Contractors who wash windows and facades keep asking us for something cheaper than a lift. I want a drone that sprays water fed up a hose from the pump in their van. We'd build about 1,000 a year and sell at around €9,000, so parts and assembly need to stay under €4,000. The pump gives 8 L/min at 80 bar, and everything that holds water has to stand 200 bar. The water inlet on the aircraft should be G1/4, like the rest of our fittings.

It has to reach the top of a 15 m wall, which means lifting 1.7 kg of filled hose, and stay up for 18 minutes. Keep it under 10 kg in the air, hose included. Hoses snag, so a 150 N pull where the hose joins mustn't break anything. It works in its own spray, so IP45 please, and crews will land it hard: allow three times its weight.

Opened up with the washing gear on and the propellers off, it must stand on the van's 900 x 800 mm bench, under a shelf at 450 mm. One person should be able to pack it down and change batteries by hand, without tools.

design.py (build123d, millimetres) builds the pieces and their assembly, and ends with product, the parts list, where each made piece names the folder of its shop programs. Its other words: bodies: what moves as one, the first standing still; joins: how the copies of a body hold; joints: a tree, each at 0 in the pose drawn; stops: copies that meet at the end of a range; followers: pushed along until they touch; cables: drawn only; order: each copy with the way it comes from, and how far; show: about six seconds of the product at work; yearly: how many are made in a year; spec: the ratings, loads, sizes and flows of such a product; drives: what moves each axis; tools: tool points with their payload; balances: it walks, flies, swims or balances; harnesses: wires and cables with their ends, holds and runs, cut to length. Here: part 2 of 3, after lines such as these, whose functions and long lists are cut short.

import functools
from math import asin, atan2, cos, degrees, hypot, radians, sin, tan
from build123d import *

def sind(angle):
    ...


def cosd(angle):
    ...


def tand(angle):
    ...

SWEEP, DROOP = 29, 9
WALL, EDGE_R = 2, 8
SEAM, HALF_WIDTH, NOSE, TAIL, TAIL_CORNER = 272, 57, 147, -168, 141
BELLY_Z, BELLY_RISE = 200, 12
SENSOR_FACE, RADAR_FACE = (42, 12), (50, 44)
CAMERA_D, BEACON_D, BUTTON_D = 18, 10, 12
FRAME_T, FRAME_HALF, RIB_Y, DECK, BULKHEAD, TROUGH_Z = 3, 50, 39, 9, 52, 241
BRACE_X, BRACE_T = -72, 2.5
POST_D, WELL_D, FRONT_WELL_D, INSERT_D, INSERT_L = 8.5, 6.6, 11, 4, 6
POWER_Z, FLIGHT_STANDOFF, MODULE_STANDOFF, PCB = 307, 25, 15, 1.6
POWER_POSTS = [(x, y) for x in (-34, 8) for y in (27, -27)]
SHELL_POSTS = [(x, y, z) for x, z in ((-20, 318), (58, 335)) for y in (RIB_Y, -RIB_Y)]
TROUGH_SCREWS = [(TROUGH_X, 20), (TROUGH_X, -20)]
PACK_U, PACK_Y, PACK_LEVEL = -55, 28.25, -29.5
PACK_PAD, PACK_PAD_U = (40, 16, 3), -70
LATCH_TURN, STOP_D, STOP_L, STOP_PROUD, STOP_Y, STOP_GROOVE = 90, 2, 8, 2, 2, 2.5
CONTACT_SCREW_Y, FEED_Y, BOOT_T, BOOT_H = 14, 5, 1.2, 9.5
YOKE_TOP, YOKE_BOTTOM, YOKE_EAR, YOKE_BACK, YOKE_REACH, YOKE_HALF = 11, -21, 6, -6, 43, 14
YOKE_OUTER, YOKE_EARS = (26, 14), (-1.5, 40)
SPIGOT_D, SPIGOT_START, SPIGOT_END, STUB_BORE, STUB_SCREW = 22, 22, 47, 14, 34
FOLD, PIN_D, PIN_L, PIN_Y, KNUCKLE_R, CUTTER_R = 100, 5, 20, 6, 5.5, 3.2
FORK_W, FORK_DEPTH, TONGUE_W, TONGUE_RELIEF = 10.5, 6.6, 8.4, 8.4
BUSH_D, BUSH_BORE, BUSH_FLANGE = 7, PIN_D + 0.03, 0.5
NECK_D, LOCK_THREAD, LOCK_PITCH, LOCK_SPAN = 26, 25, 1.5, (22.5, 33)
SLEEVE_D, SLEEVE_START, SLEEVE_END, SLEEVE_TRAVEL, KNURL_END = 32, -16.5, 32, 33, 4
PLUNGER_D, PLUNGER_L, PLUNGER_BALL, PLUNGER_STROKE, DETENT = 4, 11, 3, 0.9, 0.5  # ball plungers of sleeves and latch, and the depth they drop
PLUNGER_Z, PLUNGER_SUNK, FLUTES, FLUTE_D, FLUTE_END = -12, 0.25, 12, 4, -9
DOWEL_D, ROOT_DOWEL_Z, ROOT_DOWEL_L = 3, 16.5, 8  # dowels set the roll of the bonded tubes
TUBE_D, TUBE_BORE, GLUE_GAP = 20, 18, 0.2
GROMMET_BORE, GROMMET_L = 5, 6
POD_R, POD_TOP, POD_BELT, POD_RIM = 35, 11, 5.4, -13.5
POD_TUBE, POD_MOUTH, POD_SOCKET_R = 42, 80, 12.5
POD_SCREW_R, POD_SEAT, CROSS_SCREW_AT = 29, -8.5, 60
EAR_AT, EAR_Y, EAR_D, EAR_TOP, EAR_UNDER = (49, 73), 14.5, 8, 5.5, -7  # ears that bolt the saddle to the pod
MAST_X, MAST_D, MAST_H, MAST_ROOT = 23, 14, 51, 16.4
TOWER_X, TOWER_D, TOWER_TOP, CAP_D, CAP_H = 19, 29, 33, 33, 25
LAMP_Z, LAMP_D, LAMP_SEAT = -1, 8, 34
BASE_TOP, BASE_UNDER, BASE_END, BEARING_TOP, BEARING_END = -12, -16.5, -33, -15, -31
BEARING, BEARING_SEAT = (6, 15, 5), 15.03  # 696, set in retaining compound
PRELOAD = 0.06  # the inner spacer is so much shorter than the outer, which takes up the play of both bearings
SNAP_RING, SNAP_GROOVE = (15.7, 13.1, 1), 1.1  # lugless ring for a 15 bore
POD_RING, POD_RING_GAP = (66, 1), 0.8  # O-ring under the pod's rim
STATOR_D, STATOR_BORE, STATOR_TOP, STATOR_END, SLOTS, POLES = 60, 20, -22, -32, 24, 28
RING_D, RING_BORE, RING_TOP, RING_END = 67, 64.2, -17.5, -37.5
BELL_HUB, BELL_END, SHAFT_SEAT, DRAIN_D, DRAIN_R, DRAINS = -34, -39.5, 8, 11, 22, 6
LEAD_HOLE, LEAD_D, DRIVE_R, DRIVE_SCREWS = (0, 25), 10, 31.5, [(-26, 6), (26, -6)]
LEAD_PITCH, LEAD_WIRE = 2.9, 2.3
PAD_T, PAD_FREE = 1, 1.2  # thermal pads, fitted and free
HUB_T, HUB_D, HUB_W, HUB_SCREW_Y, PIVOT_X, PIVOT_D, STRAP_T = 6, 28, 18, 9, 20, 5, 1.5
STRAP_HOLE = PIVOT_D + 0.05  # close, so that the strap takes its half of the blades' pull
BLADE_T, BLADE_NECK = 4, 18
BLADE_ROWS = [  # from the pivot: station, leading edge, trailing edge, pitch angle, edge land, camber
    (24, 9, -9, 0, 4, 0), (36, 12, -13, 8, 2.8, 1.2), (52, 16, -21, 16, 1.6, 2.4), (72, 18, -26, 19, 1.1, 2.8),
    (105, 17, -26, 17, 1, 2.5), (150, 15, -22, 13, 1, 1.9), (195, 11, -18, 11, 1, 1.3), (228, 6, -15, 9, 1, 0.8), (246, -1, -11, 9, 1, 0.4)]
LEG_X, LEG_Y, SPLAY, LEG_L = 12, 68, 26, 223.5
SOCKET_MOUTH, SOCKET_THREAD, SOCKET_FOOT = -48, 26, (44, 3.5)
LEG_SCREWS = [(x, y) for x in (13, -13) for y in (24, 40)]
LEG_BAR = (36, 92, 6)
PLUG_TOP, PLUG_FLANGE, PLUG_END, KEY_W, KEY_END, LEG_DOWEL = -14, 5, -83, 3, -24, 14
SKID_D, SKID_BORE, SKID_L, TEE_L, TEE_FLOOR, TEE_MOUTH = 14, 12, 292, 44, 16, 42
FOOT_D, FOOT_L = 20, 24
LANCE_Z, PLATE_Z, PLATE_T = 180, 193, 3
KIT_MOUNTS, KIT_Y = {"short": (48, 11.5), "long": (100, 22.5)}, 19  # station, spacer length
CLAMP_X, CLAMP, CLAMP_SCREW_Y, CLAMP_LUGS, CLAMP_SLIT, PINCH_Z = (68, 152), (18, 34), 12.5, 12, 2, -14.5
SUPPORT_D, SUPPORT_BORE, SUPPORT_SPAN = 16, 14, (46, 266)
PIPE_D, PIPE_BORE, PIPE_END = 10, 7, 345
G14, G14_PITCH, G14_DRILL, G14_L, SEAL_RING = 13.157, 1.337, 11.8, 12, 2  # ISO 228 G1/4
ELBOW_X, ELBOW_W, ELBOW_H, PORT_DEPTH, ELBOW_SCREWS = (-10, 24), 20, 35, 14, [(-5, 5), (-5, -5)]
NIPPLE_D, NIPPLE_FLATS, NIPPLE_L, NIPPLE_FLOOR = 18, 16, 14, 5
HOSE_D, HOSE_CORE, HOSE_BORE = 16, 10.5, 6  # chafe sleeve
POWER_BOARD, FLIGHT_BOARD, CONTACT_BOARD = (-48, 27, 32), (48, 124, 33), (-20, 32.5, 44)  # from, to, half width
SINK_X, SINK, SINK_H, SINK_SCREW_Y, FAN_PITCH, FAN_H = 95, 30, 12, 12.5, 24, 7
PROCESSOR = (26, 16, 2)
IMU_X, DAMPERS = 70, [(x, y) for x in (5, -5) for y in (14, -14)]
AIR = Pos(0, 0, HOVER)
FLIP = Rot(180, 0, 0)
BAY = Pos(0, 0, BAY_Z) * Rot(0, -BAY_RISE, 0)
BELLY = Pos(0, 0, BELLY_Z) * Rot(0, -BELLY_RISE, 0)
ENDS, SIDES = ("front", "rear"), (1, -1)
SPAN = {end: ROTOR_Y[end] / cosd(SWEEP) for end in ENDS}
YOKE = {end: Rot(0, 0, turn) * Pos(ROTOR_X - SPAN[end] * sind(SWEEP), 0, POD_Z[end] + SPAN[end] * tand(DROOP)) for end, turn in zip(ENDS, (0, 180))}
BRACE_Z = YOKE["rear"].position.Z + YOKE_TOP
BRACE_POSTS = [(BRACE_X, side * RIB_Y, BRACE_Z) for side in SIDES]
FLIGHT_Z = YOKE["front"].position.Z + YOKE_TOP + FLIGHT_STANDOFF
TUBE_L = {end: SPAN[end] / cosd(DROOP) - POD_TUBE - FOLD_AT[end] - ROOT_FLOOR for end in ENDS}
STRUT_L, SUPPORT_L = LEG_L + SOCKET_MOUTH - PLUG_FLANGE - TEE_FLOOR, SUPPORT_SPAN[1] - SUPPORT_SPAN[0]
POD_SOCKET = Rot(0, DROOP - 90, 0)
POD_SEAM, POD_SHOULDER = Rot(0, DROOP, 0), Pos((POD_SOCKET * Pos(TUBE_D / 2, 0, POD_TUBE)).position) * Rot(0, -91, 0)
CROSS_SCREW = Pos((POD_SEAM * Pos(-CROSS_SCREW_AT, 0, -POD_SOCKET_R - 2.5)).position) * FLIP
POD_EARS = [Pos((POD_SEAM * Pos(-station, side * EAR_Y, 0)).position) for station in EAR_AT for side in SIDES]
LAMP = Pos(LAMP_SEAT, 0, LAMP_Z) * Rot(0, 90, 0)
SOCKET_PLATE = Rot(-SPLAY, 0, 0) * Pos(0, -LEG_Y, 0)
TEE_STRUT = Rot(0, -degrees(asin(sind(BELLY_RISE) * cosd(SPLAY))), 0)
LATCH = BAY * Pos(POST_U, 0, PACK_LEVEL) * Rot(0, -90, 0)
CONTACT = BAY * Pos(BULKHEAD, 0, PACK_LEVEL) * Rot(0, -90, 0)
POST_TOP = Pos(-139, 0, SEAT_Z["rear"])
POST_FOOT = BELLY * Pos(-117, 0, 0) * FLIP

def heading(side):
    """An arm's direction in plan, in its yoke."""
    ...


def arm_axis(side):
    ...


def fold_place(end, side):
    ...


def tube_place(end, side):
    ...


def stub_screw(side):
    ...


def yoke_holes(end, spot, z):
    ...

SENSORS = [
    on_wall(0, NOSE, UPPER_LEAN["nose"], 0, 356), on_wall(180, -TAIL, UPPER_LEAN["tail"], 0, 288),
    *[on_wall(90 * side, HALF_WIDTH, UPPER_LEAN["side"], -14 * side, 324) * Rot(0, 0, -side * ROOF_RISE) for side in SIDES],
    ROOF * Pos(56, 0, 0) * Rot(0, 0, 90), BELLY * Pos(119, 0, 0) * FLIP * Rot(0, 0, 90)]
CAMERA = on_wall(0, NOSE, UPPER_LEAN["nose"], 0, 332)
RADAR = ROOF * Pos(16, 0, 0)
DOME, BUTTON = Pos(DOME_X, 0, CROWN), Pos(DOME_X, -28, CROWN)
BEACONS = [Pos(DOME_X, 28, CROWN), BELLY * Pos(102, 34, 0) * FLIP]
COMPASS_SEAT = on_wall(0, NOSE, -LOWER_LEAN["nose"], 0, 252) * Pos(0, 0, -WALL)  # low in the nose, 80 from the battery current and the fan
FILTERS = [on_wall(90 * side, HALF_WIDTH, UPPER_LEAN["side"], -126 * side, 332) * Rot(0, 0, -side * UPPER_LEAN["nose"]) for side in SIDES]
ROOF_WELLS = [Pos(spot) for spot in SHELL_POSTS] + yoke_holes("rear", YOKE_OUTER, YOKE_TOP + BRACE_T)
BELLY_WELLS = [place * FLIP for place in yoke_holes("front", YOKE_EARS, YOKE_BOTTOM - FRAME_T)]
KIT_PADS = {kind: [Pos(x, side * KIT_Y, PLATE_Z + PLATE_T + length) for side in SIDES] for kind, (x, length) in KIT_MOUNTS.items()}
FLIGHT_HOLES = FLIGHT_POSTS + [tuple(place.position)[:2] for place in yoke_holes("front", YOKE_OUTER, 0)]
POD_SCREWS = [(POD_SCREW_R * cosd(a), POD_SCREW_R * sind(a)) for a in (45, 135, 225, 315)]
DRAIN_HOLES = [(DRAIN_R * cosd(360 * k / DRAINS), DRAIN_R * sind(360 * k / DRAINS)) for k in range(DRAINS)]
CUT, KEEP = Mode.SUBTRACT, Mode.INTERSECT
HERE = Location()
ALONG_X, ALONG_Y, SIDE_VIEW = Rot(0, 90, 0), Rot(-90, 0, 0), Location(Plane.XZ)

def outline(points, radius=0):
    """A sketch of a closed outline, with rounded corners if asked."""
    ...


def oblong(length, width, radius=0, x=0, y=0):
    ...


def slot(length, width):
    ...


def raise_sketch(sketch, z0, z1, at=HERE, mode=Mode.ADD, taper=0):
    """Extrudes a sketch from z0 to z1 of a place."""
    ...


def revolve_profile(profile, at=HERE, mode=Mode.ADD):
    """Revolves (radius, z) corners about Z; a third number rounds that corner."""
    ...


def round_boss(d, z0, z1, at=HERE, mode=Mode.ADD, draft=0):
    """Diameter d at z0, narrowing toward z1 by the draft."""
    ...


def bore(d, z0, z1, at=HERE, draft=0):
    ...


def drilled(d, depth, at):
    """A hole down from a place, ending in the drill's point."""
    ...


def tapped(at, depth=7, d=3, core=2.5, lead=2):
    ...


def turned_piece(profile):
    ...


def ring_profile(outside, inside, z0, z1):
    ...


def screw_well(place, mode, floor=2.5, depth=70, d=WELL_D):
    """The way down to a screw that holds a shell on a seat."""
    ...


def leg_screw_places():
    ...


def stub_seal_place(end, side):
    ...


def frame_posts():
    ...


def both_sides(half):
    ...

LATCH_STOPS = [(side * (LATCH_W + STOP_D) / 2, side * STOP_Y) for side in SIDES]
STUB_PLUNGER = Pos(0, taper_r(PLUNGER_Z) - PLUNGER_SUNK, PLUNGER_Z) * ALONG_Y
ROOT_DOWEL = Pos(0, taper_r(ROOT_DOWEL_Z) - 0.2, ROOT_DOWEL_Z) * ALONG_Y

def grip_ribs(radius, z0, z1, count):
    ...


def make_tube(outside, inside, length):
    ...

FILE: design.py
def pod_room(end, mode, grow=0):
    """What the pod's core leaves free, from the rim up."""
    r, top = POD_R - 2.5 + grow, POD_TOP - WALL + grow
    revolve_profile([(0, POD_RIM - 1), (r + 0.2, POD_RIM - 1), (r - 0.1, top, 2), (0, top)], mode=mode)
    revolve_profile([(0, 6), (5 + grow, 6), (10.2 + grow, 29.5), (0, 29.5)], POD_SOCKET * Rot(0, 0, 180), mode)
    if end == "front":
        round_boss(7.6 + 2 * grow, POD_TOP - 3, POD_TOP + 6, Pos(MAST_X, 0), mode, draft=1)
    else:
        round_boss(TOWER_D - 4.6 + 2 * grow, POD_BELT, TOWER_TOP + 2 + grow, Pos(TOWER_X, 0), mode, draft=1)
        round_boss(14, TOWER_TOP, TOWER_TOP + 4, Pos(TOWER_X, 0), mode)


def pod_wire_way(mode, reach=POD_TUBE + 2):
    round_boss(TUBE_BORE - 0.3, -27, -reach, Pos(0, 0, 5.8) * ALONG_X, mode, draft=-0.6)


def lamp_seat(mode, reach=3):
    revolve_profile([(0, -3), (LAMP_D / 2, -3), (LAMP_D / 2, 0), (LAMP_D / 2 + 1.7, 0), (LAMP_D / 2 + 1.7, reach), (0, reach)], LAMP, mode)


def pod_wells(mode):
    for x, y in POD_SCREWS:
        screw_well(Pos(x, y, BASE_TOP), mode, POD_SEAT - BASE_TOP, 26)


def pod_pillars():
    with BuildPart() as pillars:
        for x, y in POD_SCREWS:
            round_boss(10, BASE_TOP, POD_TOP - 1, Pos(x, y), draft=-1)
        revolve_profile([(0, POD_RIM), (POD_R - 1.5, POD_RIM), (POD_R - 1.5, POD_TOP - 1.2, 3), (0, POD_TOP - 1.2)], mode=KEEP)
    return pillars.part


def pod_trough():
    """The room of the arm's tube and of the saddle under it."""
    with BuildPart() as room:
        round_boss(TUBE_D + GLUE_GAP, POD_R, POD_MOUTH + 20, POD_SOCKET)
        raise_sketch(oblong(20, 30, 0, -10), POD_R, POD_MOUTH + 20, POD_SOCKET)
        split(bisect_by=Plane(POD_SHOULDER))
    return room.part


def pod_ears(height):
    """The four bosses of the pod, above the seam, or of the saddle, below it."""
    with BuildPart() as ears:
        for ear in POD_EARS:
            round_boss(EAR_D, height, -height, ear, draft=-1)
        split(bisect_by=Plane(POD_SEAM), keep=Keep.TOP if height > 0 else Keep.BOTTOM)
    return ears.part


def make_pod(end):
    with BuildPart() as pod:
        revolve_profile([(0, POD_RIM), (POD_R - 0.4, POD_RIM), (POD_R, POD_BELT), (POD_R - 0.2, POD_TOP, 4), (0, POD_TOP)], Rot(0, 0, 90))
        revolve_profile([(0, 6), (7, 6), (POD_SOCKET_R, 30, 20), (POD_SOCKET_R, POD_MOUTH, 1), (0, POD_MOUTH)], POD_SOCKET * Rot(0, 0, 150))
        if end == "front":
            round_boss(MAST_D - 3.2, POD_TOP, POD_TOP + 6, Pos(MAST_X, 0), draft=1)
        else:
            round_boss(TOWER_D + 1, POD_BELT + 0.5, TOWER_TOP, Pos(TOWER_X, 0), draft=1)
            round_boss(TOWER_D - 1.8, TOWER_TOP, TOWER_TOP + 4, Pos(TOWER_X, 0), draft=2)
        add(pod_ears(EAR_TOP))
        pod_room(end, CUT)
        add(pod_pillars())
        pod_wells(CUT)
        add(pod_trough(), mode=CUT)
        pod_wire_way(CUT)
        lamp_seat(CUT)
        for ear in POD_EARS:
            bore(3.3, -1, EAR_TOP + 1, ear, draft=-1)
    return pod.part


def make_pod_saddle(as_moulded=False):
    """The lower half of the pod's socket: four screws close it round the tube, and a fifth pins the tube."""
    with BuildPart() as saddle:
        revolve_profile([(0, POD_R), (POD_SOCKET_R, POD_R), (POD_SOCKET_R, POD_MOUTH, 1), (0, POD_MOUTH)], POD_SOCKET)
        round_boss(6, 0, -6, CROSS_SCREW, draft=-3)
        add(pod_ears(EAR_UNDER))
        bore(TUBE_D + GLUE_GAP, POD_R, POD_MOUTH, POD_SOCKET)
        split(bisect_by=Plane(POD_SEAM), keep=Keep.BOTTOM)
        split(bisect_by=Plane(POD_SHOULDER))
        bore(1.8 if as_moulded else 2.5, 0, -8, CROSS_SCREW)
        for ear in POD_EARS:
            bore(INSERT_D, EAR_UNDER, 1, ear)
    return saddle.part


def make_front_pod():
    return make_pod("front")


def make_rear_pod():
    return make_pod("rear")


def cap_profile(outside, inside, height, draft, radius, roof=WALL):
    lean = height * tand(draft)
    return [(inside / 2, 0), (outside / 2, 0), (outside / 2 - lean, height, radius), (0, height), (0, height - roof),
            (inside / 2 - (height - roof) * tand(draft), height - roof, radius / 3)]


def make_antenna_mast():
    bore_edge, _, *cap = cap_profile(MAST_D, MAST_D - 3, MAST_H, 1, 3)
    return turned_piece([bore_edge, (MAST_ROOT / 2, 0), (MAST_ROOT / 2 - 0.03, 1.2), (MAST_D / 2 - 0.1, 6, 25), *cap])


def make_antenna_cap():
    return turned_piece(cap_profile(CAP_D, TOWER_D - 1.6, CAP_H, 2, 3))


def make_lamp_lens():
    return turned_piece([(0, -1.8), (LAMP_D / 2 - 0.1, -1.8), (LAMP_D / 2 - 0.05, 0), (LAMP_D / 2 + 1.4, 0), (LAMP_D / 2 + 1.3, 1.8, 1), (0, 1.8)])


# ---- Motors
BASE_PROFILE = [(6, BASE_TOP), (POD_R - 2.8, BASE_TOP), (POD_R - 2.45, BASE_TOP - 0.35), (POD_R - 2.45, POD_RIM - POD_RING_GAP),
                (POD_R - 0.5, POD_RIM - POD_RING_GAP), (POD_R - 0.5, BASE_UNDER + 0.4),
                (POD_R - 0.9, BASE_UNDER), (12, BASE_UNDER), (12, STATOR_TOP), (STATOR_BORE / 2 - 0.02, STATOR_TOP), (STATOR_BORE / 2 - 0.02, BASE_END + 0.5),
                (STATOR_BORE / 2 - 0.5, BASE_END), (BEARING[1] / 2 + 0.2, BASE_END), (BEARING_SEAT / 2, BASE_END + 0.2), (BEARING_SEAT / 2, BEARING_TOP), (6, BEARING_TOP)]
BELL_PROFILE = [(SHAFT_SEAT / 2, BELL_HUB), (13, BELL_HUB), (15.5, RING_END + 1), (RING_BORE / 2 - 0.3, RING_END + 1), (RING_BORE / 2 - 0.02, RING_END + 0.7), (RING_BORE / 2 - 0.02, RING_END),
                (RING_D / 2, RING_END), (RING_D / 2, BELL_END + 0.6), (RING_D / 2 - 0.6, BELL_END), (SHAFT_SEAT / 2, BELL_END)]
SHAFT_TOP, SHAFT_END, JOURNAL = BEARING_TOP - 0.4, BELL_END - HUB_T + 0.5, BEARING[0] - 0.01  # the screw clamps the inner rings, not the shaft's end
SHAFT_PROFILE = [(0, SHAFT_TOP), (JOURNAL / 2 - 0.3, SHAFT_TOP), (JOURNAL / 2, SHAFT_TOP - 0.3), (JOURNAL / 2, BEARING_END), (4.2, BEARING_END), (4.2, BEARING_END - 0.6),
                 (4.9, BEARING_END - 0.6), (4.9, BELL_HUB), (SHAFT_SEAT / 2 + 0.015, BELL_HUB), (SHAFT_SEAT / 2 + 0.015, SHAFT_END + 0.5), (SHAFT_SEAT / 2 - 0.3, SHAFT_END), (0, SHAFT_END)]
BEARING_GAP = BEARING_TOP - BEARING_END - 2 * BEARING[2]
BEARING_SPACERS = {"outer": (BEARING[1] - 0.1, 12.5, BEARING_GAP), "inner": (8.4, 6.1, BEARING_GAP - PRELOAD)}


def make_motor_base():
    with BuildPart() as base:
        revolve_profile(BASE_PROFILE)
        bore(SNAP_RING[0], BEARING_END - SNAP_GROOVE, BEARING_END)
        for d, spots in ((3, POD_SCREWS), (2.5, DRIVE_SCREWS), (LEAD_D, [LEAD_HOLE])):
            for spot in spots:
                bore(d, BASE_UNDER, BASE_TOP, Pos(*spot))
    return base.part


def make_motor_bell():
    with BuildPart() as bell:
        revolve_profile(BELL_PROFILE)
        for spot in DRAIN_HOLES:
            bore(DRAIN_D, BELL_END, BELL_HUB, Pos(*spot))
        for side in SIDES:
            bore(3, BELL_END, BELL_HUB, Pos(side * HUB_SCREW_Y, 0))
    return bell.part


def make_motor_shaft():
    with BuildPart() as shaft:
        revolve_profile(SHAFT_PROFILE)
        tapped(Pos(0, 0, SHAFT_TOP), d=4, core=3.3)
    return shaft.part


def make_outer_bearing_spacer():
    return make_tube(*BEARING_SPACERS["outer"])


def make_inner_bearing_spacer():
    return make_tube(*BEARING_SPACERS["inner"])


def make_snap_ring():
    outside, inside, thick = SNAP_RING
    with BuildPart() as ring:
        revolve_profile(ring_profile(outside, inside, 0, thick))
        raise_sketch(oblong(outside, 3.5, 0, outside / 2), 0, thick, mode=CUT)
    return ring.part


def make_lead_grommet():
    with BuildPart() as grommet:
        with BuildSketch():
            Circle(LEAD_D / 2 + 0.4)
            with GridLocations(LEAD_PITCH, 1, 3, 1):
                Circle(LEAD_WIRE / 2, mode=CUT)
        extrude(amount=BASE_TOP - BASE_UNDER)
    return grommet.part


def make_o_ring(bore_d, cord):
    with BuildPart() as ring:
        Torus((bore_d + cord) / 2, cord / 2)
    return ring.part


def make_stator():
    with BuildPart() as stator:
        with BuildSketch(Plane.XY.offset(STATOR_END)):
            Circle(20.5)
            with PolarLocations(STATOR_D / 2 - 5.1, SLOTS):
                Rectangle(10, 2.4)
            with PolarLocations(STATOR_D / 2 - 0.75, SLOTS):
                Rectangle(1.2, 5.8)
            Circle(STATOR_BORE / 2, mode=CUT)
        extrude(amount=STATOR_TOP - STATOR_END)
        with BuildSketch(Plane.XY.offset(STATOR_END - 3)):
            with PolarLocations(24.5, SLOTS):
                Rectangle(7, 5)
        extrude(amount=STATOR_TOP - STATOR_END + 6)
    return stator.part


def make_magnet_ring():
    with BuildPart() as ring:
        revolve_profile(ring_profile(RING_D, RING_BORE, RING_END, RING_TOP))
        with BuildSketch(Plane.XY.offset(STATOR_END - 1)):
            with PolarLocations(STATOR_D / 2 + 1.3, POLES):
                Rectangle(2, 5.4)
        extrude(amount=STATOR_TOP - STATOR_END + 2)
    return ring.part


def drive_outline(hole_d):
    with BuildSketch() as sketch:
        Circle(DRIVE_R)
        with Locations(*POD_SCREWS):
            Circle(6, mode=CUT)
        with Locations((LEAD_HOLE[0], LEAD_HOLE[1] + 4)):
            RectangleRounded(10, 16, 3, mode=CUT)
        with Locations(*DRIVE_SCREWS):
            Circle(hole_d / 2, mode=CUT)
    return sketch.sketch


def flat_piece(sketch, thickness):
    with BuildPart() as piece:
        extrude(sketch, thickness)
    return piece.part


def make_drive_board():
    return flat_piece(drive_outline(3), PCB)


def make_drive_pad():
    return flat_piece(drive_outline(6.4), PAD_FREE)


# ---- Propellers
def make_propeller_hub():
    with BuildPart() as hub:
        with BuildSketch() as sketch:
            SlotCenterToCenter(2 * PIVOT_X, HUB_W)
            Circle(HUB_D / 2)
            fillet([v for v in sketch.vertices() if abs(v.X) < HUB_D / 2 - 1], 6)
        extrude(amount=HUB_T)
        bore(SHAFT_SEAT + 0.1, 0, HUB_T)
        for side in SIDES:
            bore(4, 0, HUB_T, Pos(side * PIVOT_X, 0))
            bore(3.2, 0, HUB_T, Pos(0, side * HUB_SCREW_Y))
    return hub.part


def make_hub_strap():
    with BuildPart() as strap:
        with BuildSketch():
            SlotCenterToCenter(2 * PIVOT_X, HUB_W - 6)
            with GridLocations(2 * PIVOT_X, 1, 2, 1):
                Circle(STRAP_HOLE / 2, mode=CUT)
        extrude(amount=STRAP_T)
    return strap.part


def blade_section(row, hand):
    """A flat-bottomed aerofoil; both edges keep a land"""
    x, lead, trail, angle, land, camber = row

    def point(share, lift):
        y = lead + (trail - lead) * share
        return Vector(x, hand * y, y * tand(angle) + lift)

    shares, heights = (0, 0.1, 0.33, 0.66, 1), (0, 0.62, 1, 0.68, 0)
    back = [point(s, land / 2 + camber * h) for s, h in zip(shares, heights)]
    rim = [back[-1], point(1, -land / 2), point(0, -land / 2), back[0]]
    return Face(Wire([Edge.make_spline(back, parameters=list(shares)), *(Edge.make_line(a, b) for a, b in zip(rim, rim[1:]))]))


def make_blade(hand):
    with BuildPart() as blade:
        with BuildSketch():
            Circle(BLADE_NECK / 2)
            Rectangle(BLADE_ROWS[0][0], BLADE_NECK, align=(Align.MIN, Align.CENTER))
            Circle(PIVOT_D / 2 + 0.1, mode=CUT)
        extrude(amount=BLADE_T / 2, both=True)
        loft([blade_section(row, hand) for row in BLADE_ROWS])
    return blade.part


def make_blade_ccw():
    return make_blade(1)


def make_blade_cw():
    return make_blade(-1)


# ---- Legs
def socket_r(z):
    """The taper that the leg's plug and socket share."""
    return 10.3 - (z - SOCKET_MOUTH) * tand(0.7)


def socket_foot(inset):
    half = [(SOCKET_FOOT[0] / 2 - inset, 15 + inset), (SOCKET_FOOT[0] / 2 - inset, 62), (12 - inset, LEG_Y + 20 - inset)]
    return outline([*half, *[(-x, y) for x, y in half[::-1]]], 6)


def leg_key(side):
    """Turns a socket's X to the front end of its skid. The key is on that side only, so either leg fits either socket, one way round."""
    skew = degrees(atan2(sind(BELLY_RISE) * sind(SPLAY), cosd(BELLY_RISE)))
    return Rot(0, 0, 90 - side * (90 + skew))


def make_leg_socket(side, as_moulded=False):
    thick, thread, stock = SOCKET_FOOT[1], SOCKET_THREAD / 2, 0.15 * as_moulded
    with BuildPart() as socket:
        loft([Pos(0, 0, -share * thick / cosd(SPLAY)) * SOCKET_PLATE * socket_foot(inset) for share, inset in ((0, 0.08), (0.5, 0), (1, 0.08))], ruled=True)
        add(socket_gusset())
        revolve_profile([(0, -10), (13.6, -10), (thread + 0.17, SOCKET_MOUTH + 13), (thread + stock, SOCKET_MOUTH + 12), (thread, SOCKET_MOUTH + 0.6),
                         (thread - 0.6, SOCKET_MOUTH), (0, SOCKET_MOUTH)])
        add(socket_head())
        revolve_profile([(0, SOCKET_MOUTH), (socket_r(SOCKET_MOUTH), SOCKET_MOUTH), (socket_r(5), 5, 2), (0, 5)], mode=CUT)
        raise_sketch(oblong(7, KEY_W, 0, 7), KEY_END, 6, leg_key(side), taper=-0.6)
        for x, y in [] if as_moulded else LEG_SCREWS:
            bore(4.5, -thick, 0, SOCKET_PLATE * Pos(x, y))
    return socket.part


def socket_head():
    """The socket's barrel is widest where the foot crosses it."""
    with BuildPart() as below:
        round_boss(27.2, -10, 9, draft=-1.5)
        split(bisect_by=Plane(SOCKET_PLATE).offset(-1), keep=Keep.BOTTOM)
        revolve_profile([(0, -10), (12.6, -10), (12.1, 7.5, 4), (0, 7.5)])
    return below.part


def socket_gusset():
    tip = (SOCKET_PLATE * Pos(0, 19, -2)).position
    with BuildPart() as gusset:
        raise_sketch(oblong(3.4, 120), 25, -40, taper=0.6)
        raise_sketch(outline([(tip.Y, tip.Z), (-11.5, 11.5 * tand(SPLAY) - 2), (-11.5, -32)]), -5, 5, Location(Plane.YZ), KEEP)
    return gusset.part


def make_leg_bar():
    with BuildPart() as bar:
        with BuildSketch():
            RectangleRounded(*LEG_BAR[:2], 4)
            RectangleRounded(14, LEG_BAR[1] - 20, 5, mode=CUT)
        extrude(amount=LEG_BAR[2])
        for side in SIDES:
            for x, y in LEG_SCREWS:
                bore(4, 0, LEG_BAR[2], Pos(x, side * y))
    return bar.part


PLUG_SEAT = SOCKET_MOUTH - PLUG_FLANGE
PLUG_DOWEL = Pos(0, TUBE_D / 2, PLUG_SEAT - LEG_DOWEL) * ALONG_Y
PLUG_PROFILE = [(7, PLUG_TOP), (socket_r(PLUG_TOP) - 0.7, PLUG_TOP), (socket_r(PLUG_TOP - 0.6) - 0.1, PLUG_TOP - 0.6), (socket_r(SOCKET_MOUTH) - 0.1, SOCKET_MOUTH), (12, SOCKET_MOUTH),
                (12, PLUG_SEAT), (TUBE_BORE / 2 - 0.1, PLUG_SEAT), (TUBE_BORE / 2 - 0.1, PLUG_END + 0.6), (TUBE_BORE / 2 - 0.7, PLUG_END), (7, PLUG_END)]


def make_leg_plug():
    with BuildPart() as plug:
        revolve_profile(PLUG_PROFILE)
        raise_sketch(oblong(15, KEY_W + 0.3, 0, 7.5), KEY_END - 0.5, PLUG_TOP, mode=CUT)
        bore(DOWEL_D - 0.02, -TUBE_D, 0, PLUG_DOWEL)
    return plug.part


def make_leg_tube():
    with BuildPart() as tube:
        revolve_profile(ring_profile(TUBE_D, TUBE_BORE, 0, STRUT_L))
        for z in (LEG_DOWEL, STRUT_L - LEG_DOWEL):
            bore(DOWEL_D + 0.05, -TUBE_D, TUBE_D, Pos(0, 0, z) * ALONG_Y)
    return tube.part


def make_leg_collar(as_moulded=False):
    core, top, end = (SOCKET_THREAD - LOCK_PITCH) / 2, SOCKET_MOUTH + 8, PLUG_SEAT - 3
    with BuildPart() as collar:
        revolve_profile([(core + 1, top), (15.6, top), (15.3, end, 1.5), (TUBE_D / 2 + 0.25, end), (TUBE_D / 2 + 0.25, PLUG_SEAT), (core, PLUG_SEAT), (core + 0.15, top - 1)], Rot(0, 0, 15))
        if not as_moulded:
            bore(SOCKET_THREAD, top, SOCKET_MOUTH - 1)
        grip_ribs(15.6, top, end + 3, 12)
    return collar.part


def tee_bores(mode, beyond=1):
    seat, mouth = (TUBE_D + GLUE_GAP) / 2, TEE_MOUTH + beyond
    round_boss(SKID_D + GLUE_GAP, -TEE_L / 2 - beyond, TEE_L / 2 + beyond, ALONG_X, mode)
    revolve_profile([(0, 9.5), (6.5, 9.5), (8.8, TEE_FLOOR), (seat, TEE_FLOOR), (seat, mouth), (0, mouth)], TEE_STRUT, mode)


def make_skid_tee(side):
    """One of two halves that are bonded round leg and skid, as no slide draws along the leaning leg"""
    with BuildPart() as tee:
        revolve_profile([(0, -TEE_L / 2), (8.8, -TEE_L / 2), (9.5, -14), (9.5, 14), (8.8, TEE_L / 2), (0, TEE_L / 2)], ALONG_X)
        revolve_profile([(0, 0), (7.5, 0), (12.2, 15, 10), (12.2, TEE_MOUTH), (0, TEE_MOUTH)], TEE_STRUT)
        tee_bores(CUT)
        round_boss(DOWEL_D, side * (TUBE_D / 2 + 1), side * (TUBE_BORE / 2 - 0.5), TEE_STRUT * Pos(0, 0, TEE_FLOOR + LEG_DOWEL) * ALONG_Y, draft=1)
        for place, length in ((ALONG_X, TEE_L), (TEE_STRUT, 2 * TEE_MOUTH)):
            raise_sketch(oblong(120, length), 0, -side * 20, place * SIDE_VIEW, KEEP, taper=0.7)
    return tee.part


def make_left_tee_half():
    return make_skid_tee(1)


def make_right_tee_half():
    return make_skid_tee(-1)


def make_skid_pad():
    grip = SKID_D / 2 - 0.3
    return turned_piece([(0, 0), (grip, 0), (grip, 3 - FOOT_L), (FOOT_D / 2 - 1, 3 - FOOT_L), (FOOT_D / 2, -10), (FOOT_D / 2, 3, 4), (0, 3)])


# ---- Washing kit
PLATE_HALF = [(ELBOW_X[0], 14), (36, 14), (41, 24), (105, 24), (111, 11), (140, 11), (146, 18), (164, 17)]  # the down camera looks past its waist
PLATE_HOLES = [*ELBOW_SCREWS, *[(x, side * KIT_Y) for x, _ in KIT_MOUNTS.values() for side in SIDES], *[(x, side * CLAMP_SCREW_Y) for x in CLAMP_X for side in SIDES]]
TETHER = (41, -13)  # beside the lance's nipple, so that the safety cable hangs free


def make_payload_plate():
    with BuildPart() as plate:
        with BuildSketch():
            add(outline(both_sides(PLATE_HALF), 3))
            with Locations(*PLATE_HOLES, TETHER):
                Circle(1.7, mode=CUT)
        extrude(amount=PLATE_T)
    return plate.part


def make_short_spacer():
    return make_tube(8, 3.4, KIT_MOUNTS["short"][1])


def make_long_spacer():
    return make_tube(8, 3.4, KIT_MOUNTS["long"][1])


PINCH = Pos(0, -CLAMP_LUGS / 2, PINCH_Z) * SIDE_VIEW


def clamp_section():
    """A collar with a lug, under a flat head."""
    height = PLATE_Z - LANCE_Z
    with BuildSketch() as sketch:
        add(oblong(CLAMP[1], 5, 1, 0, height - 2.5))
        add(oblong(CLAMP_LUGS, 11, 1.5, 0, PINCH_Z + 1))
        Circle(SUPPORT_D / 2 + 3)
        Circle(SUPPORT_D / 2, mode=CUT)
    return sketch.sketch


def make_lance_clamp():
    with BuildPart() as clamp:
        raise_sketch(clamp_section(), -CLAMP[0] / 2, CLAMP[0] / 2, Location(Plane.YZ))
        raise_sketch(oblong(CLAMP[0], CLAMP_SLIT), -25, 0, mode=CUT)
        for side in SIDES:
            bore(3, 7, PLATE_Z - LANCE_Z, Pos(0, side * CLAMP_SCREW_Y))
        bore(3.4, -CLAMP_LUGS / 2, 0, PINCH)
        bore(3, -CLAMP_LUGS, 0, PINCH)
    return clamp.part


LANCE_BUSH_PROFILE = [(PIPE_D / 2 + 0.1, -12), (SUPPORT_BORE / 2 - 0.4, -12), ((SUPPORT_BORE - GLUE_GAP) / 2, -11.2), ((SUPPORT_BORE - GLUE_GAP) / 2, 0), (SUPPORT_D / 2, 0), (SUPPORT_D / 2, 2), (PIPE_D / 2 + 0.1, 2)]


def make_lance_bush():
    return turned_piece(LANCE_BUSH_PROFILE)


ELBOW_PORTS = [(Pos(ELBOW_X[1], 0, 0) * ALONG_X, ELBOW_X[1] + 1), (Pos(0, 0, PLATE_Z - LANCE_Z - ELBOW_H) * FLIP, ELBOW_H - (PLATE_Z - LANCE_Z) + 1)]


def make_water_elbow():
    top = PLATE_Z - LANCE_Z
    with BuildPart() as elbow:
        raise_sketch(oblong(ELBOW_X[1] - ELBOW_X[0], ELBOW_W, 0, sum(ELBOW_X) / 2), top - ELBOW_H, top)
        for (place, depth), d in zip(ELBOW_PORTS, (PIPE_BORE, PIPE_BORE + 1)):
            tapped(place, PORT_DEPTH - 2.5, G14, G14_DRILL, 2.5)
            drilled(d, depth, place)
        for x, y in ELBOW_SCREWS:
            tapped(Pos(x, y, top))
    return elbow.part


NIPPLE_PROFILE = [(PIPE_BORE / 2, -G14_L), (G14 / 2 - 1, -G14_L), (G14 / 2, 1 - G14_L), (G14 / 2, -2.5), (5.6, -2.5), (5.6, 0), (NIPPLE_D / 2, 0), (NIPPLE_D / 2, 10), (6.6, NIPPLE_L),
                  (PIPE_D / 2 + 0.05, NIPPLE_L), (PIPE_D / 2 + 0.05, NIPPLE_FLOOR), (PIPE_BORE / 2, NIPPLE_FLOOR)]
PIPE_START = ELBOW_X[1] + SEAL_RING + NIPPLE_FLOOR


def make_lance_nipple():
    with BuildPart() as nipple:
        revolve_profile(NIPPLE_PROFILE)
        for side in SIDES:
            raise_sketch(oblong(30, 4, 0, 0, side * (NIPPLE_FLATS / 2 + 2)), 3, NIPPLE_L, mode=CUT)
    return nipple.part


def make_pressure_tube():
    return make_tube(PIPE_D, PIPE_BORE, PIPE_END - PIPE_START)


def quick_plug(mouth):
    return [(r, mouth + z) for r, z in ((5.9, -15), (5.9, -7), (5.3, -6), (5.3, -4.5), (5.9, -4), (5.9, 0))]


def make_nozzle_holder():
    """Quarter-inch quick coupling on a G1/4 socket."""
    return turned_piece([(G14 / 2, 0), (9, 0), (9, 14), (10, 14), (10, 29, 1), *quick_plug(29)[::-1], (3, 14), (3, 11), (G14 / 2, 11)])


def make_nozzle():
    return turned_piece([(2.5, -15), *quick_plug(0), (9, 0), (9, 8), (6, 14), (2, 14), (0.6, 11), (0.6, 9), (2.5, 6)])


def make_hose_coupling():
    """Quarter-inch quick coupling on a G1/4 stem."""
    return turned_piece([(3, -G14_L), (G14 / 2, -G14_L), (G14 / 2, 0), (9, 0), (9, 12), (10, 12), (10, 30, 1), *quick_plug(30)[::-1], (3, 15)])


def make_swivel_body():
    with BuildPart() as body:
        revolve_profile([(3, -15), *quick_plug(0)[:-1], (5.9, 2), (8, 2), (8, 20), (5, 20), (5, 16), (6.5, 16), (6.5, 12), (3, 12)])
        raise_sketch(oblong(10, 8, 3, 12, 7), -1.5, 1.5, SIDE_VIEW)
        bore(3.4, -2, 2, Pos(13, 0, 7) * SIDE_VIEW)
    return body.part


def make_swivel_spindle():
    return turned_piece([(3, 12.05), (6.45, 12.05), (6.45, 15.95), (4.95, 15.95), (4.95, 21), (HOSE_D / 2 + 1, 21, 1.5), (HOSE_D / 2 + 1, 41), (HOSE_D / 2, 41), (HOSE_D / 2, 26), (3, 26)])


def make_hose(length):
    """The sleeve lies loose round the hose, and is swaged with it in the ferrule."""
    sleeve = HOSE_D / 2 - 0.4
    return turned_piece([(HOSE_BORE / 2, 0), (HOSE_D / 2, 0), (HOSE_D / 2, length), (sleeve, length), (sleeve, 15), (HOSE_CORE / 2, 15), (HOSE_CORE / 2, length), (HOSE_BORE / 2, length)])


# ---- Boards and what stands on them
def board_outline(size, holes):
    x0, x1, half = size
    with BuildSketch() as sketch:
        add(oblong(x1 - x0, 2 * half, 3, (x0 + x1) / 2))
        for x, y, d in holes:
            with Locations((x, y)):
                Circle(d / 2, mode=CUT)
    return sketch.sketch


def make_contact_board():
    return flat_piece(board_outline(CONTACT_BOARD, [(0, side * CONTACT_SCREW_Y, 3.2) for side in SIDES]), PCB)


def make_power_board():
    return flat_piece(board_outline(POWER_BOARD, [(*spot, 3.2) for spot in POWER_POSTS]), PCB)


def make_flight_board():
    holes = [*[(*spot, 3.2) for spot in FLIGHT_HOLES], *[(SINK_X, side * SINK_SCREW_Y, 2.7) for side in SIDES], *[(IMU_X + x, y, 3) for x, y in DAMPERS]]
    return flat_piece(board_outline(FLIGHT_BOARD, holes), PCB)


def sink_section():
    with BuildSketch() as sketch:
        add(oblong(SINK, SINK_H, 0.5, 0, SINK_H / 2))
        with Locations((0, SINK_H / 2 + 4)):
            with GridLocations(4.9, 1, 4, 1):
                RectangleRounded(3.5, SINK_H + 2, 1.2, mode=CUT)
    return sketch.sketch


FAN_SCREWS = [(side * FAN_PITCH / 2, side * FAN_PITCH / 2) for side in SIDES]


def make_heat_sink():
    with BuildPart() as sink:
        raise_sketch(sink_section(), -SINK / 2, SINK / 2, Location(Plane.YZ))
        for spot in [*FAN_SCREWS, *[(0, side * SINK_SCREW_Y) for side in SIDES]]:
            bore(2.5, 0, SINK_H, Pos(*spot))
    return sink.part


def make_processor_pad():
    return flat_piece(oblong(*PROCESSOR[:2], 1), PAD_FREE)


def make_fan():
    with BuildPart() as fan:
        raise_sketch(oblong(SINK, SINK, 3), 0, FAN_H)
        bore(SINK - 2, 0, FAN_H)
        round_boss(14, 0, FAN_H)
        for k in range(7):
            raise_sketch(oblong(8.4, 6, 0, 10.4), -0.4, 0.4, Rot(0, 0, 360 * k / 7) * Pos(0, 0, FAN_H / 2) * Rot(50, 0, 0))
        for i in SIDES:
            for j in SIDES:
                bore(2.8, 0, FAN_H, Pos(i * FAN_PITCH / 2, j * FAN_PITCH / 2))
    return fan.part


DAMPER_GAP, IMU_EAR = 4, 1.5


def make_imu_damper():
    top = DAMPER_GAP + IMU_EAR
    return turned_piece([(0, -PCB - 1.8), (1.2, -PCB - 1.8), (2.1, -PCB - 0.4), (2.1, -PCB), (1.5, -PCB), (1.5, 0), (2.8, 0, 0.6), (2.8, DAMPER_GAP, 0.6), (1.5, DAMPER_GAP),
                         (1.5, top), (2.1, top), (2.1, top + 0.4), (1.2, top + 1.8), (0, top + 1.8)])


def make_inertial_unit():
    with BuildPart() as unit:
        raise_sketch(oblong(16, 34, 2.5), 0, IMU_EAR)
        raise_sketch(oblong(16, 20, 1), 0, 9)
        for spot in DAMPERS:
            bore(3, 0, IMU_EAR, Pos(*spot))
    return unit.part


def make_radio_card():
    """The satellite receiver and the radio have one outline: a card with a screening can."""
    with BuildPart() as card:
        raise_sketch(oblong(28, 62, 2), 0, PCB)
        raise_sketch(oblong(14, 40, 1), PCB, 5)
        for _, y in POWER_POSTS[:2]:
            bore(3.2, 0, PCB, Pos(0, y))
    return card.part


# ---- Sensors: Z out of the skin, which is at z = 0
def make_vision_module(face=SENSOR_FACE, ranger=0):
    with BuildPart() as module:
        raise_sketch(oblong(face[0] + 4, face[1] + 4, 4), -WALL - 8, -WALL)
        raise_sketch(slot(*face), -WALL, 0.4)
        for side in SIDES:
            bore(8, 0.4, -0.8, Pos(side * (face[0] - face[1]) / 2, 0), draft=40)
            bore(4.5, 0.4, -0.2, Pos(ranger + side * 3.2, 0))
    return module.part


def make_radar():
    with BuildPart() as radar:
        raise_sketch(oblong(RADAR_FACE[0] + 4, RADAR_FACE[1] + 4, 5), -WALL - 7, -WALL)
        raise_sketch(oblong(*RADAR_FACE, 4), -WALL, 0.4)
    return radar.part


def make_pilot_camera():
    with BuildPart() as camera:
        raise_sketch(oblong(24, 24, 3), -WALL - 11, -WALL)
        revolve_profile([(0, -WALL), (CAMERA_D / 2, -WALL), (CAMERA_D / 2, 4, 1), (7, 4), (5, 2.5), (0, 3.5)])
    return camera.part


def make_round_unit(d, height, radius, depth):
    """Scanner dome, beacon or button: it stands through the skin on a flange."""
    return turned_piece([(0, -WALL - depth), (d / 2 + 1.8, -WALL - depth), (d / 2 + 1.8, -WALL), (d / 2, -WALL), (d / 2, height, radius), (0, height)])


# ---- Standard parts
HEADS = {"ISO4762": {2.5: (4.5, 2.5, 2), 3: (5.5, 3, 2.5), 4: (7, 4, 3)}, "ISO7380": {2.5: (4.7, 1.4, 1.5), 3: (5.7, 1.65, 2), 4: (7.6, 2.2, 2.5)}}


def hexagon(flats):
    with BuildSketch() as sketch:
        RegularPolygon(flats / 2, 6, major_radius=False)
    return sketch.sketch


def make_screw(standard, d, length):
    across, high, key = HEADS[standard][d]
    crown = [(across / 2, high - 0.3), (across / 2 - 0.3, high)] if standard == "ISO4762" else [(across / 2, 0.15 * high), (0.4 * across, 0.6 * high), (0.24 * across, high)]
    with BuildPart() as screw:
        revolve_profile([(0, -length), (0.38 * d, -length), (d / 2, 0.12 * d - length), (d / 2, 0), (across / 2, 0), *crown, (0, high)])
        raise_sketch(hexagon(key), 0.4 * high, high, mode=CUT)
    return screw.part


def make_countersunk_screw():
    with BuildPart() as screw:
        revolve_profile([(0, -8), (1.2, -8), (1.5, -7.7), (1.5, -1.86), (3.36, 0), (0, 0)])
        raise_sketch(hexagon(2), -1.3, 0, mode=CUT)
    return screw.part


def make_shoulder_screw(shoulder, length, thread, reach, head, high):
    with BuildPart() as screw:
        revolve_profile([(0, -length - reach), (thread / 2, -length - reach), (thread / 2, -length), (shoulder / 2, -length), (shoulder / 2, 0), (head / 2, 0), (head / 2, high, 0.5), (0, high)])
        raise_sketch(hexagon(shoulder / 2), high - 2, high, mode=CUT)
    return screw.part


def make_dowel(d, length):
    return turned_piece([(0, 0), (0.4 * d, 0), (d / 2, d / 10), (d / 2, length - d / 10), (0.4 * d, length), (0, length)])


def make_nut():
    with BuildPart() as nut:
        raise_sketch(hexagon(5.5), 0, 2.4)
        round_boss(5.2, 2.4, 4, draft=14)
        bore(3, 0, 4)
    return nut.part


def make_standoff(length):
    with BuildPart() as standoff:
        raise_sketch(hexagon(5.5), 0, length)
        round_boss(3, -5, 0)
        bore(3, length - 8, length)
    return standoff.part


# ---- Where each copy sits, what holds it, and the order in which it goes in
PLACES, BODIES, JOINS, JOINTS, STOPS, FOLLOWERS, DRIVES = {}, {"airframe": []}, [], [], [], [], []
UP, DOWN = (0, 0, 1), (0, 0, -1)

ARMS = {"front left": ("front", 1), "front right": ("front", -1), "rear right": ("rear", 1), "rear left": ("rear", -1)}
MODULE_Z = POWER_Z + PCB + MODULE_STANDOFF
SINK_Z = FLIGHT_Z + PCB + PROCESSOR[2] + PAD_T
UNLOCKED = SLEEVE_TRAVEL / LOCK_PITCH * 360
BLADE_FOLD = degrees(atan2(HUB_SCREW_Y, -PIVOT_X) - asin((BLADE_NECK + HEADS["ISO4762"][3][0]) / 2 / hypot(PIVOT_X, HUB_SCREW_Y)))


def spot(place, x=0, y=0, z=0):
    """A point of a place in the aircraft, in the product's frame."""
    return list((AIR * place * Pos(x, y, z)).position)


def way(place, direction=UP):
    return list((place * Pos(direction)).position - place.position)


def put(steps, piece, places, come=UP, travel=30, body="airframe", joins=()):
    """Adds a step for copies of a piece, which come from a direction of their own. Gives their names."""
    names = []
    for place in places if isinstance(places, list) else [places]:
        PLACES.setdefault(piece, []).append(AIR * place)
        name, direction = f"{piece}-{len(PLACES[piece])}", way(place, come)
        BODIES.setdefault(body, []).append(name)
        JOINS.extend([name, other, kind] for other, kind in joins)
        if names and (Vector(steps[-1]["from"]) - Vector(direction)).length < 1e-6:
            steps[-1]["put"].append(name)
        else:
            steps.append({"put": [name], "from": direction, "travel": travel})
        names.append(name)
    return names if isinstance(places, list) else names[0]


def put_group(steps, name, inner, direction, travel):
    steps += [{"group": name, "steps": inner}, {"put": ["@" + name], "from": list(direction), "travel": travel}]


def as_one_unit(steps):
    """The last two steps put the two parts of one bought unit."""
    last = steps.pop()
    steps[-1]["put"] += last["put"]


def put_plunger(steps, name, place, body, host, proud, rides_on):
    """A ball plunger, its ball so far proud of its case."""
    case = put(steps, "Plunger case", place, travel=15, body=body, joins=[(host, "press")])
    ball = put(steps, "Plunger ball", place * Pos(0, 0, proud - PLUNGER_BALL / 2), body=name)
    as_one_unit(steps)
    ends = [-proud, PLUNGER_STROKE - proud]
    JOINTS.append({"name": name, "type": "slide", "on": body, "moves": name, "at": spot(place), "axis": way(place), "range": ends})
    STOPS.extend({"joint": name, "at": end, "between": [ball, case]} for end in ends)
    FOLLOWERS.append({"joint": name, "between": [ball, *rides_on], "toward": 1})


def pod_place(end, side):
    return YOKE[end] * heading(side) * Pos(SPAN[end], 0, -SPAN[end] * tand(DROOP))


def ready_to_fold(name):
    """An arm's sleeve is drawn back, and its blades lie together along it."""
    return {f"{name} lock": UNLOCKED, f"{name} rotor": -20, f"{name} blade 1": 90, f"{name} blade 2": -90}


def build_frame(steps):
    frame = put(steps, "Frame", HERE)
    put(steps, "Insert", [Pos(post) for post in frame_posts()], joins=[(frame, "press")])  # knurled inserts, here and in the belly, are pressed in hot
    put(steps, "Battery pad", [BAY * Pos(PACK_PAD_U, side * PACK_Y, DECK) * FLIP for side in SIDES], joins=[(frame, "glue")])
    contact = []
    board = put(contact, "Contact board", CONTACT)
    put(contact, "Blade plug", [CONTACT * Pos(0, side * PACK_Y, PCB) * Rot(0, 0, 90 - 90 * side) for side in SIDES], joins=[(board, "solder")])
    put_group(steps, "contact board", contact, way(CONTACT), 30)
    put(steps, "Screw M3x10", [CONTACT * Pos(0, side * CONTACT_SCREW_Y, PCB) for side in SIDES])
    put(steps, "Lock nut", [CONTACT * Pos(0, side * CONTACT_SCREW_Y, -FRAME_T) * FLIP for side in SIDES], travel=12)
    put(steps, "Contact boot", CONTACT, joins=[(frame, "glue")])
    pinned = []
    post = put(pinned, "Latch post", LATCH)
    put(pinned, "Latch stop", [LATCH * Pos(*stop, STOP_PROUD - STOP_L) for stop in LATCH_STOPS], joins=[(post, "press")])
    put_group(steps, "latch post", pinned, way(LATCH, (-1, 0, 0)), 30)
    put(steps, "Countersunk screw", POST_TOP)
    put(steps, "Yoke", [YOKE[end] for end in ENDS], travel=80)
    for end, holes in (("front", YOKE_OUTER), ("rear", YOKE_OUTER), ("rear", YOKE_EARS)):
        put(steps, "Screw M3x8", [place * FLIP for place in yoke_holes(end, holes, YOKE_BOTTOM - FRAME_T)])
    put(steps, "Bay seal", HERE, DOWN, 100, joins=[(frame, "glue")])
    for number, (name, (end, side)) in enumerate(ARMS.items(), 1):
        fitted, fold = [], YOKE[end] * fold_place(end, side)
        stub = put(fitted, f"{end.capitalize()} stub", fold, joins=[(f"Yoke-{ENDS.index(end) + 1}", "glue")])
        put_plunger(fitted, f"{name} detent", fold * STUB_PLUNGER, "airframe", stub, PLUNGER_SUNK + DETENT, [f"Lock sleeve-{number}"])
        put(fitted, "Stub seal", stub_seal_place(end, side), DOWN, 90, joins=[(stub, "press")])
        put_group(steps, f"{stub} with seal".lower(), fitted, way(fold), 30)
    front, rear = ([YOKE[end] * stub_screw(side) for side in SIDES] for end in ENDS)
    put(steps, "Washer M4", front)
    put(steps, "Screw M4x10", [place * Pos(0, 0, 0.8) for place in front])
    put(steps, "Rear brace", Pos(0, 0, BRACE_Z))
    put(steps, "Screw M4x12", [place * Pos(0, 0, BRACE_T) for place in rear])
    put(steps, "Screw M3x8", [Pos(post) * Pos(0, 0, BRACE_T) for post in BRACE_POSTS])


def build_belly(steps):
    belly = []
    shell = put(belly, "Lower shell", HERE)
    glued = [(shell, "glue")]
    put(belly, "Insert", [Pos(x, y, TROUGH_Z) for x, y in TROUGH_SCREWS] + [pad * FLIP for pads in KIT_PADS.values() for pad in pads], joins=[(shell, "press")])
    for wall, turn, come in (("Side", HERE, (0, -1, 0)), ("Side", FLIP, (0, -1, 0)), ("Nose", HERE, UP), ("Tail", HERE, UP)):
        put(belly, f"{wall} seal", Pos(0, 0, SEAM) * turn, come, 10, joins=glued)
    put(belly, "Down vision module", SENSORS[5], DOWN, 15, joins=glued)
    put(belly, "Compass", COMPASS_SEAT * FLIP, travel=15, joins=glued)
    put(belly, "Beacon", BEACONS[1], DOWN, 6, joins=glued)
    put(belly, "Leg bar", BELLY * Pos(LEG_X, 0, WALL), travel=90)
    for hand, side in zip(("Left", "Right"), SIDES):
        put(belly, f"{hand} leg socket", leg_place(side), DOWN)
    put(belly, "Screw M4x10", [place * Pos(0, 0, -SOCKET_FOOT[1]) * FLIP for place in leg_screw_places()])
    put_group(steps, "belly", belly, DOWN, 120)
    put(steps, "Screw M3x10", [place * Pos(0, 0, 2.5) for place in BELLY_WELLS], travel=70)
    put(steps, "Screw M3x8", [POST_FOOT, *[Pos(x, y, TROUGH_Z + FRAME_T) for x, y in TROUGH_SCREWS]], travel=100)


def build_boards(steps):
    put(steps, "Power board", Pos(0, 0, POWER_Z), travel=40)
    put(steps, "Standoff 15", [Pos(x, y, POWER_Z + PCB) for x, y in POWER_POSTS])
    put(steps, "Standoff 25", yoke_holes("front", YOKE_OUTER, YOKE_TOP))
    put(steps, "Satellite receiver", Pos(POWER_POSTS[0][0], 0, MODULE_Z))
    put(steps, "Radio", Pos(POWER_POSTS[2][0], 0, MODULE_Z))
    put(steps, "Screw M3x8", [Pos(x, y, MODULE_Z + PCB) for x, y in POWER_POSTS])
    flight, top = [], FLIGHT_Z + PCB
    board = put(flight, "Flight board", Pos(0, 0, FLIGHT_Z))
    put(flight, "Vision processor", Pos(SINK_X, 0, top), joins=[(board, "solder")])
    pad = put(flight, "Processor thermal pad", Pos(SINK_X, 0, top + PROCESSOR[2]))
    put(flight, "Sink spacer", [Pos(SINK_X, side * SINK_SCREW_Y, top) for side in SIDES])
    put(flight, "Heat sink", Pos(SINK_X, 0, SINK_Z), joins=[(pad, "glue")])  # the pad is self-adhesive
    put(flight, "Screw M2.5x12", [Pos(SINK_X, side * SINK_SCREW_Y, FLIGHT_Z) * FLIP for side in SIDES])
    put(flight, "Fan", Pos(SINK_X, 0, SINK_Z + SINK_H))
    put(flight, "Screw M2.5x12", [Pos(SINK_X + x, y, SINK_Z + SINK_H + FAN_H) for x, y in FAN_SCREWS])
    dampers = put(flight, "IMU damper", [Pos(IMU_X + x, y, top) for x, y in DAMPERS], joins=[(board, "snap")])
    put(flight, "Inertial unit", Pos(IMU_X, 0, top + DAMPER_GAP), joins=[(damper, "snap") for damper in dampers])
    put_group(steps, "flight board", flight, UP, 40)
    put(steps, "Screw M3x8", [Pos(x, y, top) for x, y in FLIGHT_HOLES])


def build_arm(steps, name):
    end, side = ARMS[name]
    number = list(ARMS).index(name) + 1
    arm, sleeve, fold, pod = f"{name} arm", f"{name} sleeve", YOKE[end] * fold_place(end, side), pod_place(end, side)
    stub, pin = f"{end.capitalize()} stub-{SIDES.index(side) + 1}", fold * Pos(0, PIN_Y) * ALONG_X
    knuckle = []
    root = put(knuckle, "Arm root", fold, body=arm)
    put(knuckle, "Hinge bush", [pin * turn * Pos(0, 0, TONGUE_W / 2) for turn in (HERE, FLIP)], body=arm, joins=[(root, "press")])
    springs = put(knuckle, "Fold spring", [pin * turn * Pos(0, 0, TONGUE_W / 2 + BUSH_FLANGE) for turn in (HERE, FLIP)], body=arm)
    put_group(steps, f"{name} root", knuckle, way(fold), 30)
    put(steps, "Hinge pin", pin * Pos(0, 0, -PIN_L / 2), (0, 0, -side), joins=[(stub, "press")])
    along = YOKE[end] * tube_place(end, side)
    tube = put(steps, f"{end.capitalize()} arm tube", along, travel=45, body=arm, joins=[(root, "glue")])
    put(steps, "Arm dowel", fold * ROOT_DOWEL * Pos(0, 0, -ROOT_DOWEL_L), travel=12, body=arm, joins=[(root, "press")])
    put(steps, "Lock sleeve", fold, travel=TUBE_L[end] + 35, body=sleeve)
    # The harness is threaded through the open arm here; both split grommets then go round it and are pushed home.
    put(steps, "Stub grommet", YOKE[end] * arm_axis(side) * Pos(0, 0, SPIGOT_START - GROMMET_L), DOWN, 13, joins=[(f"Yoke-{ENDS.index(end) + 1}", "press")])
    put(steps, "Arm grommet", along * Pos(0, 0, TUBE_L[end] - GROMMET_L), body=arm, joins=[(tube, "press")])
    cup = put(steps, f"{end.capitalize()} pod", pod, way(POD_SOCKET, DOWN), 50, arm, [(tube, "glue")])
    under = []
    saddle = put(under, "Pod saddle", pod, body=arm, joins=[(tube, "glue"), (cup, "glue")])
    put(under, "Insert", [pod * ear * Pos(0, 0, EAR_UNDER) * FLIP for ear in POD_EARS], body=arm, joins=[(saddle, "press")])
    put_group(steps, f"{name} saddle", under, DOWN, 30)
    put(steps, "Screw M3x12", [pod * ear * Pos(0, 0, EAR_TOP) for ear in POD_EARS], body=arm)
    put(steps, "Screw M2.5x6", pod * CROSS_SCREW, body=arm)
    put(steps, "Lamp lens", pod * LAMP, body=arm, joins=[(cup, "glue")])
    if end == "front":
        mast = []
        cap = put(mast, "Antenna mast", pod * Pos(MAST_X, 0, POD_TOP), body=arm, joins=[(cup, "glue")])
        put(mast, "Link antenna", pod * Pos(MAST_X, 0, POD_TOP + MAST_H - WALL), DOWN, 55, arm, [(cap, "glue")])
        put_group(steps, f"{name} mast", mast, UP, 20)
    else:
        put(steps, "Satellite antenna", pod * Pos(TOWER_X, 0, TOWER_TOP + 4), body=arm, joins=[(cup, "glue")])
        put(steps, "Antenna cap", pod * Pos(TOWER_X, 0, TOWER_TOP), body=arm, joins=[(cup, "glue")])
    build_motor(steps, name, pod)
    JOINTS.append({"name": f"{name} fold", "type": "hinge", "on": "airframe", "moves": arm, "at": spot(pin), "axis": way(pin, DOWN), "range": [0, FOLD],
                   "after": ready_to_fold(name), "holds_by": [springs[0], stub]})
    JOINTS.append({"name": f"{name} lock", "type": "screw", "on": arm, "moves": sleeve, "at": spot(fold), "axis": way(fold), "pitch": LOCK_PITCH,
                   "range": [0, UNLOCKED], "comes_out": True})
    JOINTS.append({"name": f"{name} rotor", "type": "hinge", "on": arm, "moves": f"{name} rotor", "at": spot(pod), "axis": [0, 0, -side]})
    STOPS.extend({"joint": f"{name} fold", "at": angle, "between": [root, stub]} for angle in (0, FOLD))
    DRIVES.append({"joint": f"{name} rotor", "by": [f"Motor stator-{number}", f"Motor rotor-{number}"], "rated": 0.7, "peak": 1.3, "speed": 4800 * 6, "brake": False})


def build_motor(steps, name, pod):
    motor, bell, arm, rotor = [], [], f"{name} arm", f"{name} rotor"
    base = put(motor, "Motor base", pod, body=arm)
    for z in (BEARING_TOP - BEARING[2], BEARING_END):
        if z == BEARING_END:
            put(motor, "Outer bearing spacer", pod * Pos(0, 0, z + BEARING[2]), DOWN, body=arm)
            put(motor, "Inner bearing spacer", pod * Pos(0, 0, z + BEARING[2]), DOWN, body=rotor)
        put(motor, "Bearing outer ring", pod * Pos(0, 0, z), DOWN, body=arm, joins=[(base, "glue")])
        put(motor, "Bearing inner ring", pod * Pos(0, 0, z if z == BEARING_END else z - PRELOAD), DOWN, body=rotor)
        as_one_unit(motor)
    put(motor, "Bearing snap ring", pod * Pos(0, 0, BEARING_END - SNAP_RING[2]), DOWN, body=arm, joins=[(base, "snap")])
    put(motor, "Lead grommet", pod * Pos(*LEAD_HOLE, BASE_UNDER), body=arm, joins=[(base, "press")])
    put(motor, "Motor stator", pod, DOWN, body=arm, joins=[(base, "glue")])
    disc = put(bell, "Motor bell", pod, body=rotor)
    put(bell, "Motor shaft", pod, body=rotor, joins=[(disc, "press")])
    put(bell, "Motor rotor", pod, body=rotor, joins=[(disc, "glue")])
    put_group(motor, f"{name} bell", bell, DOWN, 30)  # balanced first with epoxy putty, in two planes, to ISO 21940 G6.3
    put(motor, "Screw M4x6", pod * Pos(0, 0, BEARING_TOP - PRELOAD), body=rotor)  # it carries no torque: that goes from the bell through the two hub screws
    put(motor, "Pod O-ring", pod * Pos(0, 0, POD_RIM - POD_RING_GAP / 2), body=arm)
    put(motor, "Drive shim", [pod * Pos(x, y, BASE_TOP) for x, y in DRIVE_SCREWS], body=arm)
    put(motor, "Drive thermal pad", pod * Pos(0, 0, BASE_TOP), body=arm)
    put(motor, "Drive board", pod * Pos(0, 0, BASE_TOP + PAD_T), body=arm)
    put(motor, "Screw M2.5x6", [pod * Pos(x, y, BASE_TOP + PAD_T + PCB) for x, y in DRIVE_SCREWS], body=arm)
    put_group(steps, f"{name} motor", motor, DOWN, 30)
    put(steps, "Screw M3x8", [pod * Pos(x, y, POD_SEAT) for x, y in POD_SCREWS], travel=75, body=arm)


def build_propeller(steps, name):
    end, side = ARMS[name]
    rotor, hub = f"{name} rotor", pod_place(end, side) * Rot(0, 0, 90) * Pos(0, 0, BELL_END - HUB_T)
    pivots = [hub * Rot(0, 0, turn) * Pos(PIVOT_X, 0) for turn in (0, 180)]
    stack = []
    put(stack, "Propeller hub", hub, body=rotor)
    put(stack, "Blade washer", [pivot * Pos(0, 0, -1) for pivot in pivots], DOWN, body=rotor)
    blades = [put(stack, "Blade CW" if side > 0 else "Blade CCW", pivot * Pos(0, 0, -1 - BLADE_T / 2), DOWN, body=f"{name} blade {k + 1}") for k, pivot in enumerate(pivots)]
    washers = put(stack, "Blade washer", [pivot * Pos(0, 0, -2 - BLADE_T) for pivot in pivots], DOWN, body=rotor)
    put(stack, "Hub strap", hub * Pos(0, 0, -2 - BLADE_T - STRAP_T), DOWN, body=rotor)
    put(stack, "Blade wave spring", [pivot * Pos(0, 0, -2.5 - BLADE_T - STRAP_T) for pivot in pivots], DOWN, body=rotor)
    put(stack, "Blade screw", [pivot * Pos(0, 0, -2.5 - BLADE_T - STRAP_T) * FLIP for pivot in pivots], body=rotor)
    put_group(steps, f"{name} propeller", stack, DOWN, 30)  # its blades are a weighed pair; it is balanced on a mandrel to 5 g mm by sanding the heavier one
    screws = put(steps, "Hub screw", [hub * Pos(0, y * HUB_SCREW_Y) * FLIP for y in SIDES], body=rotor)
    for k, pivot in enumerate(pivots):
        joint = f"{name} blade {k + 1}"
        JOINTS.append({"name": joint, "type": "hinge", "on": rotor, "moves": joint, "at": spot(pivot), "axis": UP, "range": [-BLADE_FOLD, BLADE_FOLD], "holds_by": [washers[k], blades[k]]})
        STOPS.extend({"joint": joint, "at": sign * BLADE_FOLD, "between": [blades[k], screws[(k + j) % 2]]} for j, sign in enumerate(SIDES))


def build_roof(steps):
    roof = []
    glued = [(put(roof, "Upper shell", HERE), "glue")]
    put(roof, "Vent filter", [place * Pos(0, 0, -WALL) * FLIP for place in FILTERS], travel=10, joins=glued)
    for piece, places in (("Laser scanner", DOME), ("Beacon", BEACONS[0]), ("Power button", BUTTON), ("Upward radar", RADAR), ("Vision module", SENSORS[:5]), ("Pilot camera", CAMERA)):
        put(roof, piece, places, DOWN, 35 if piece == "Laser scanner" else 8, joins=glued)
    put_group(steps, "roof", roof, UP, 110)
    for screw, wells in (("Screw M3x8", ROOF_WELLS[:len(SHELL_POSTS)]), ("Screw M3x10", ROOF_WELLS[len(SHELL_POSTS):])):
        put(steps, screw, [place * Pos(0, 0, 2.5) for place in wells], travel=60)
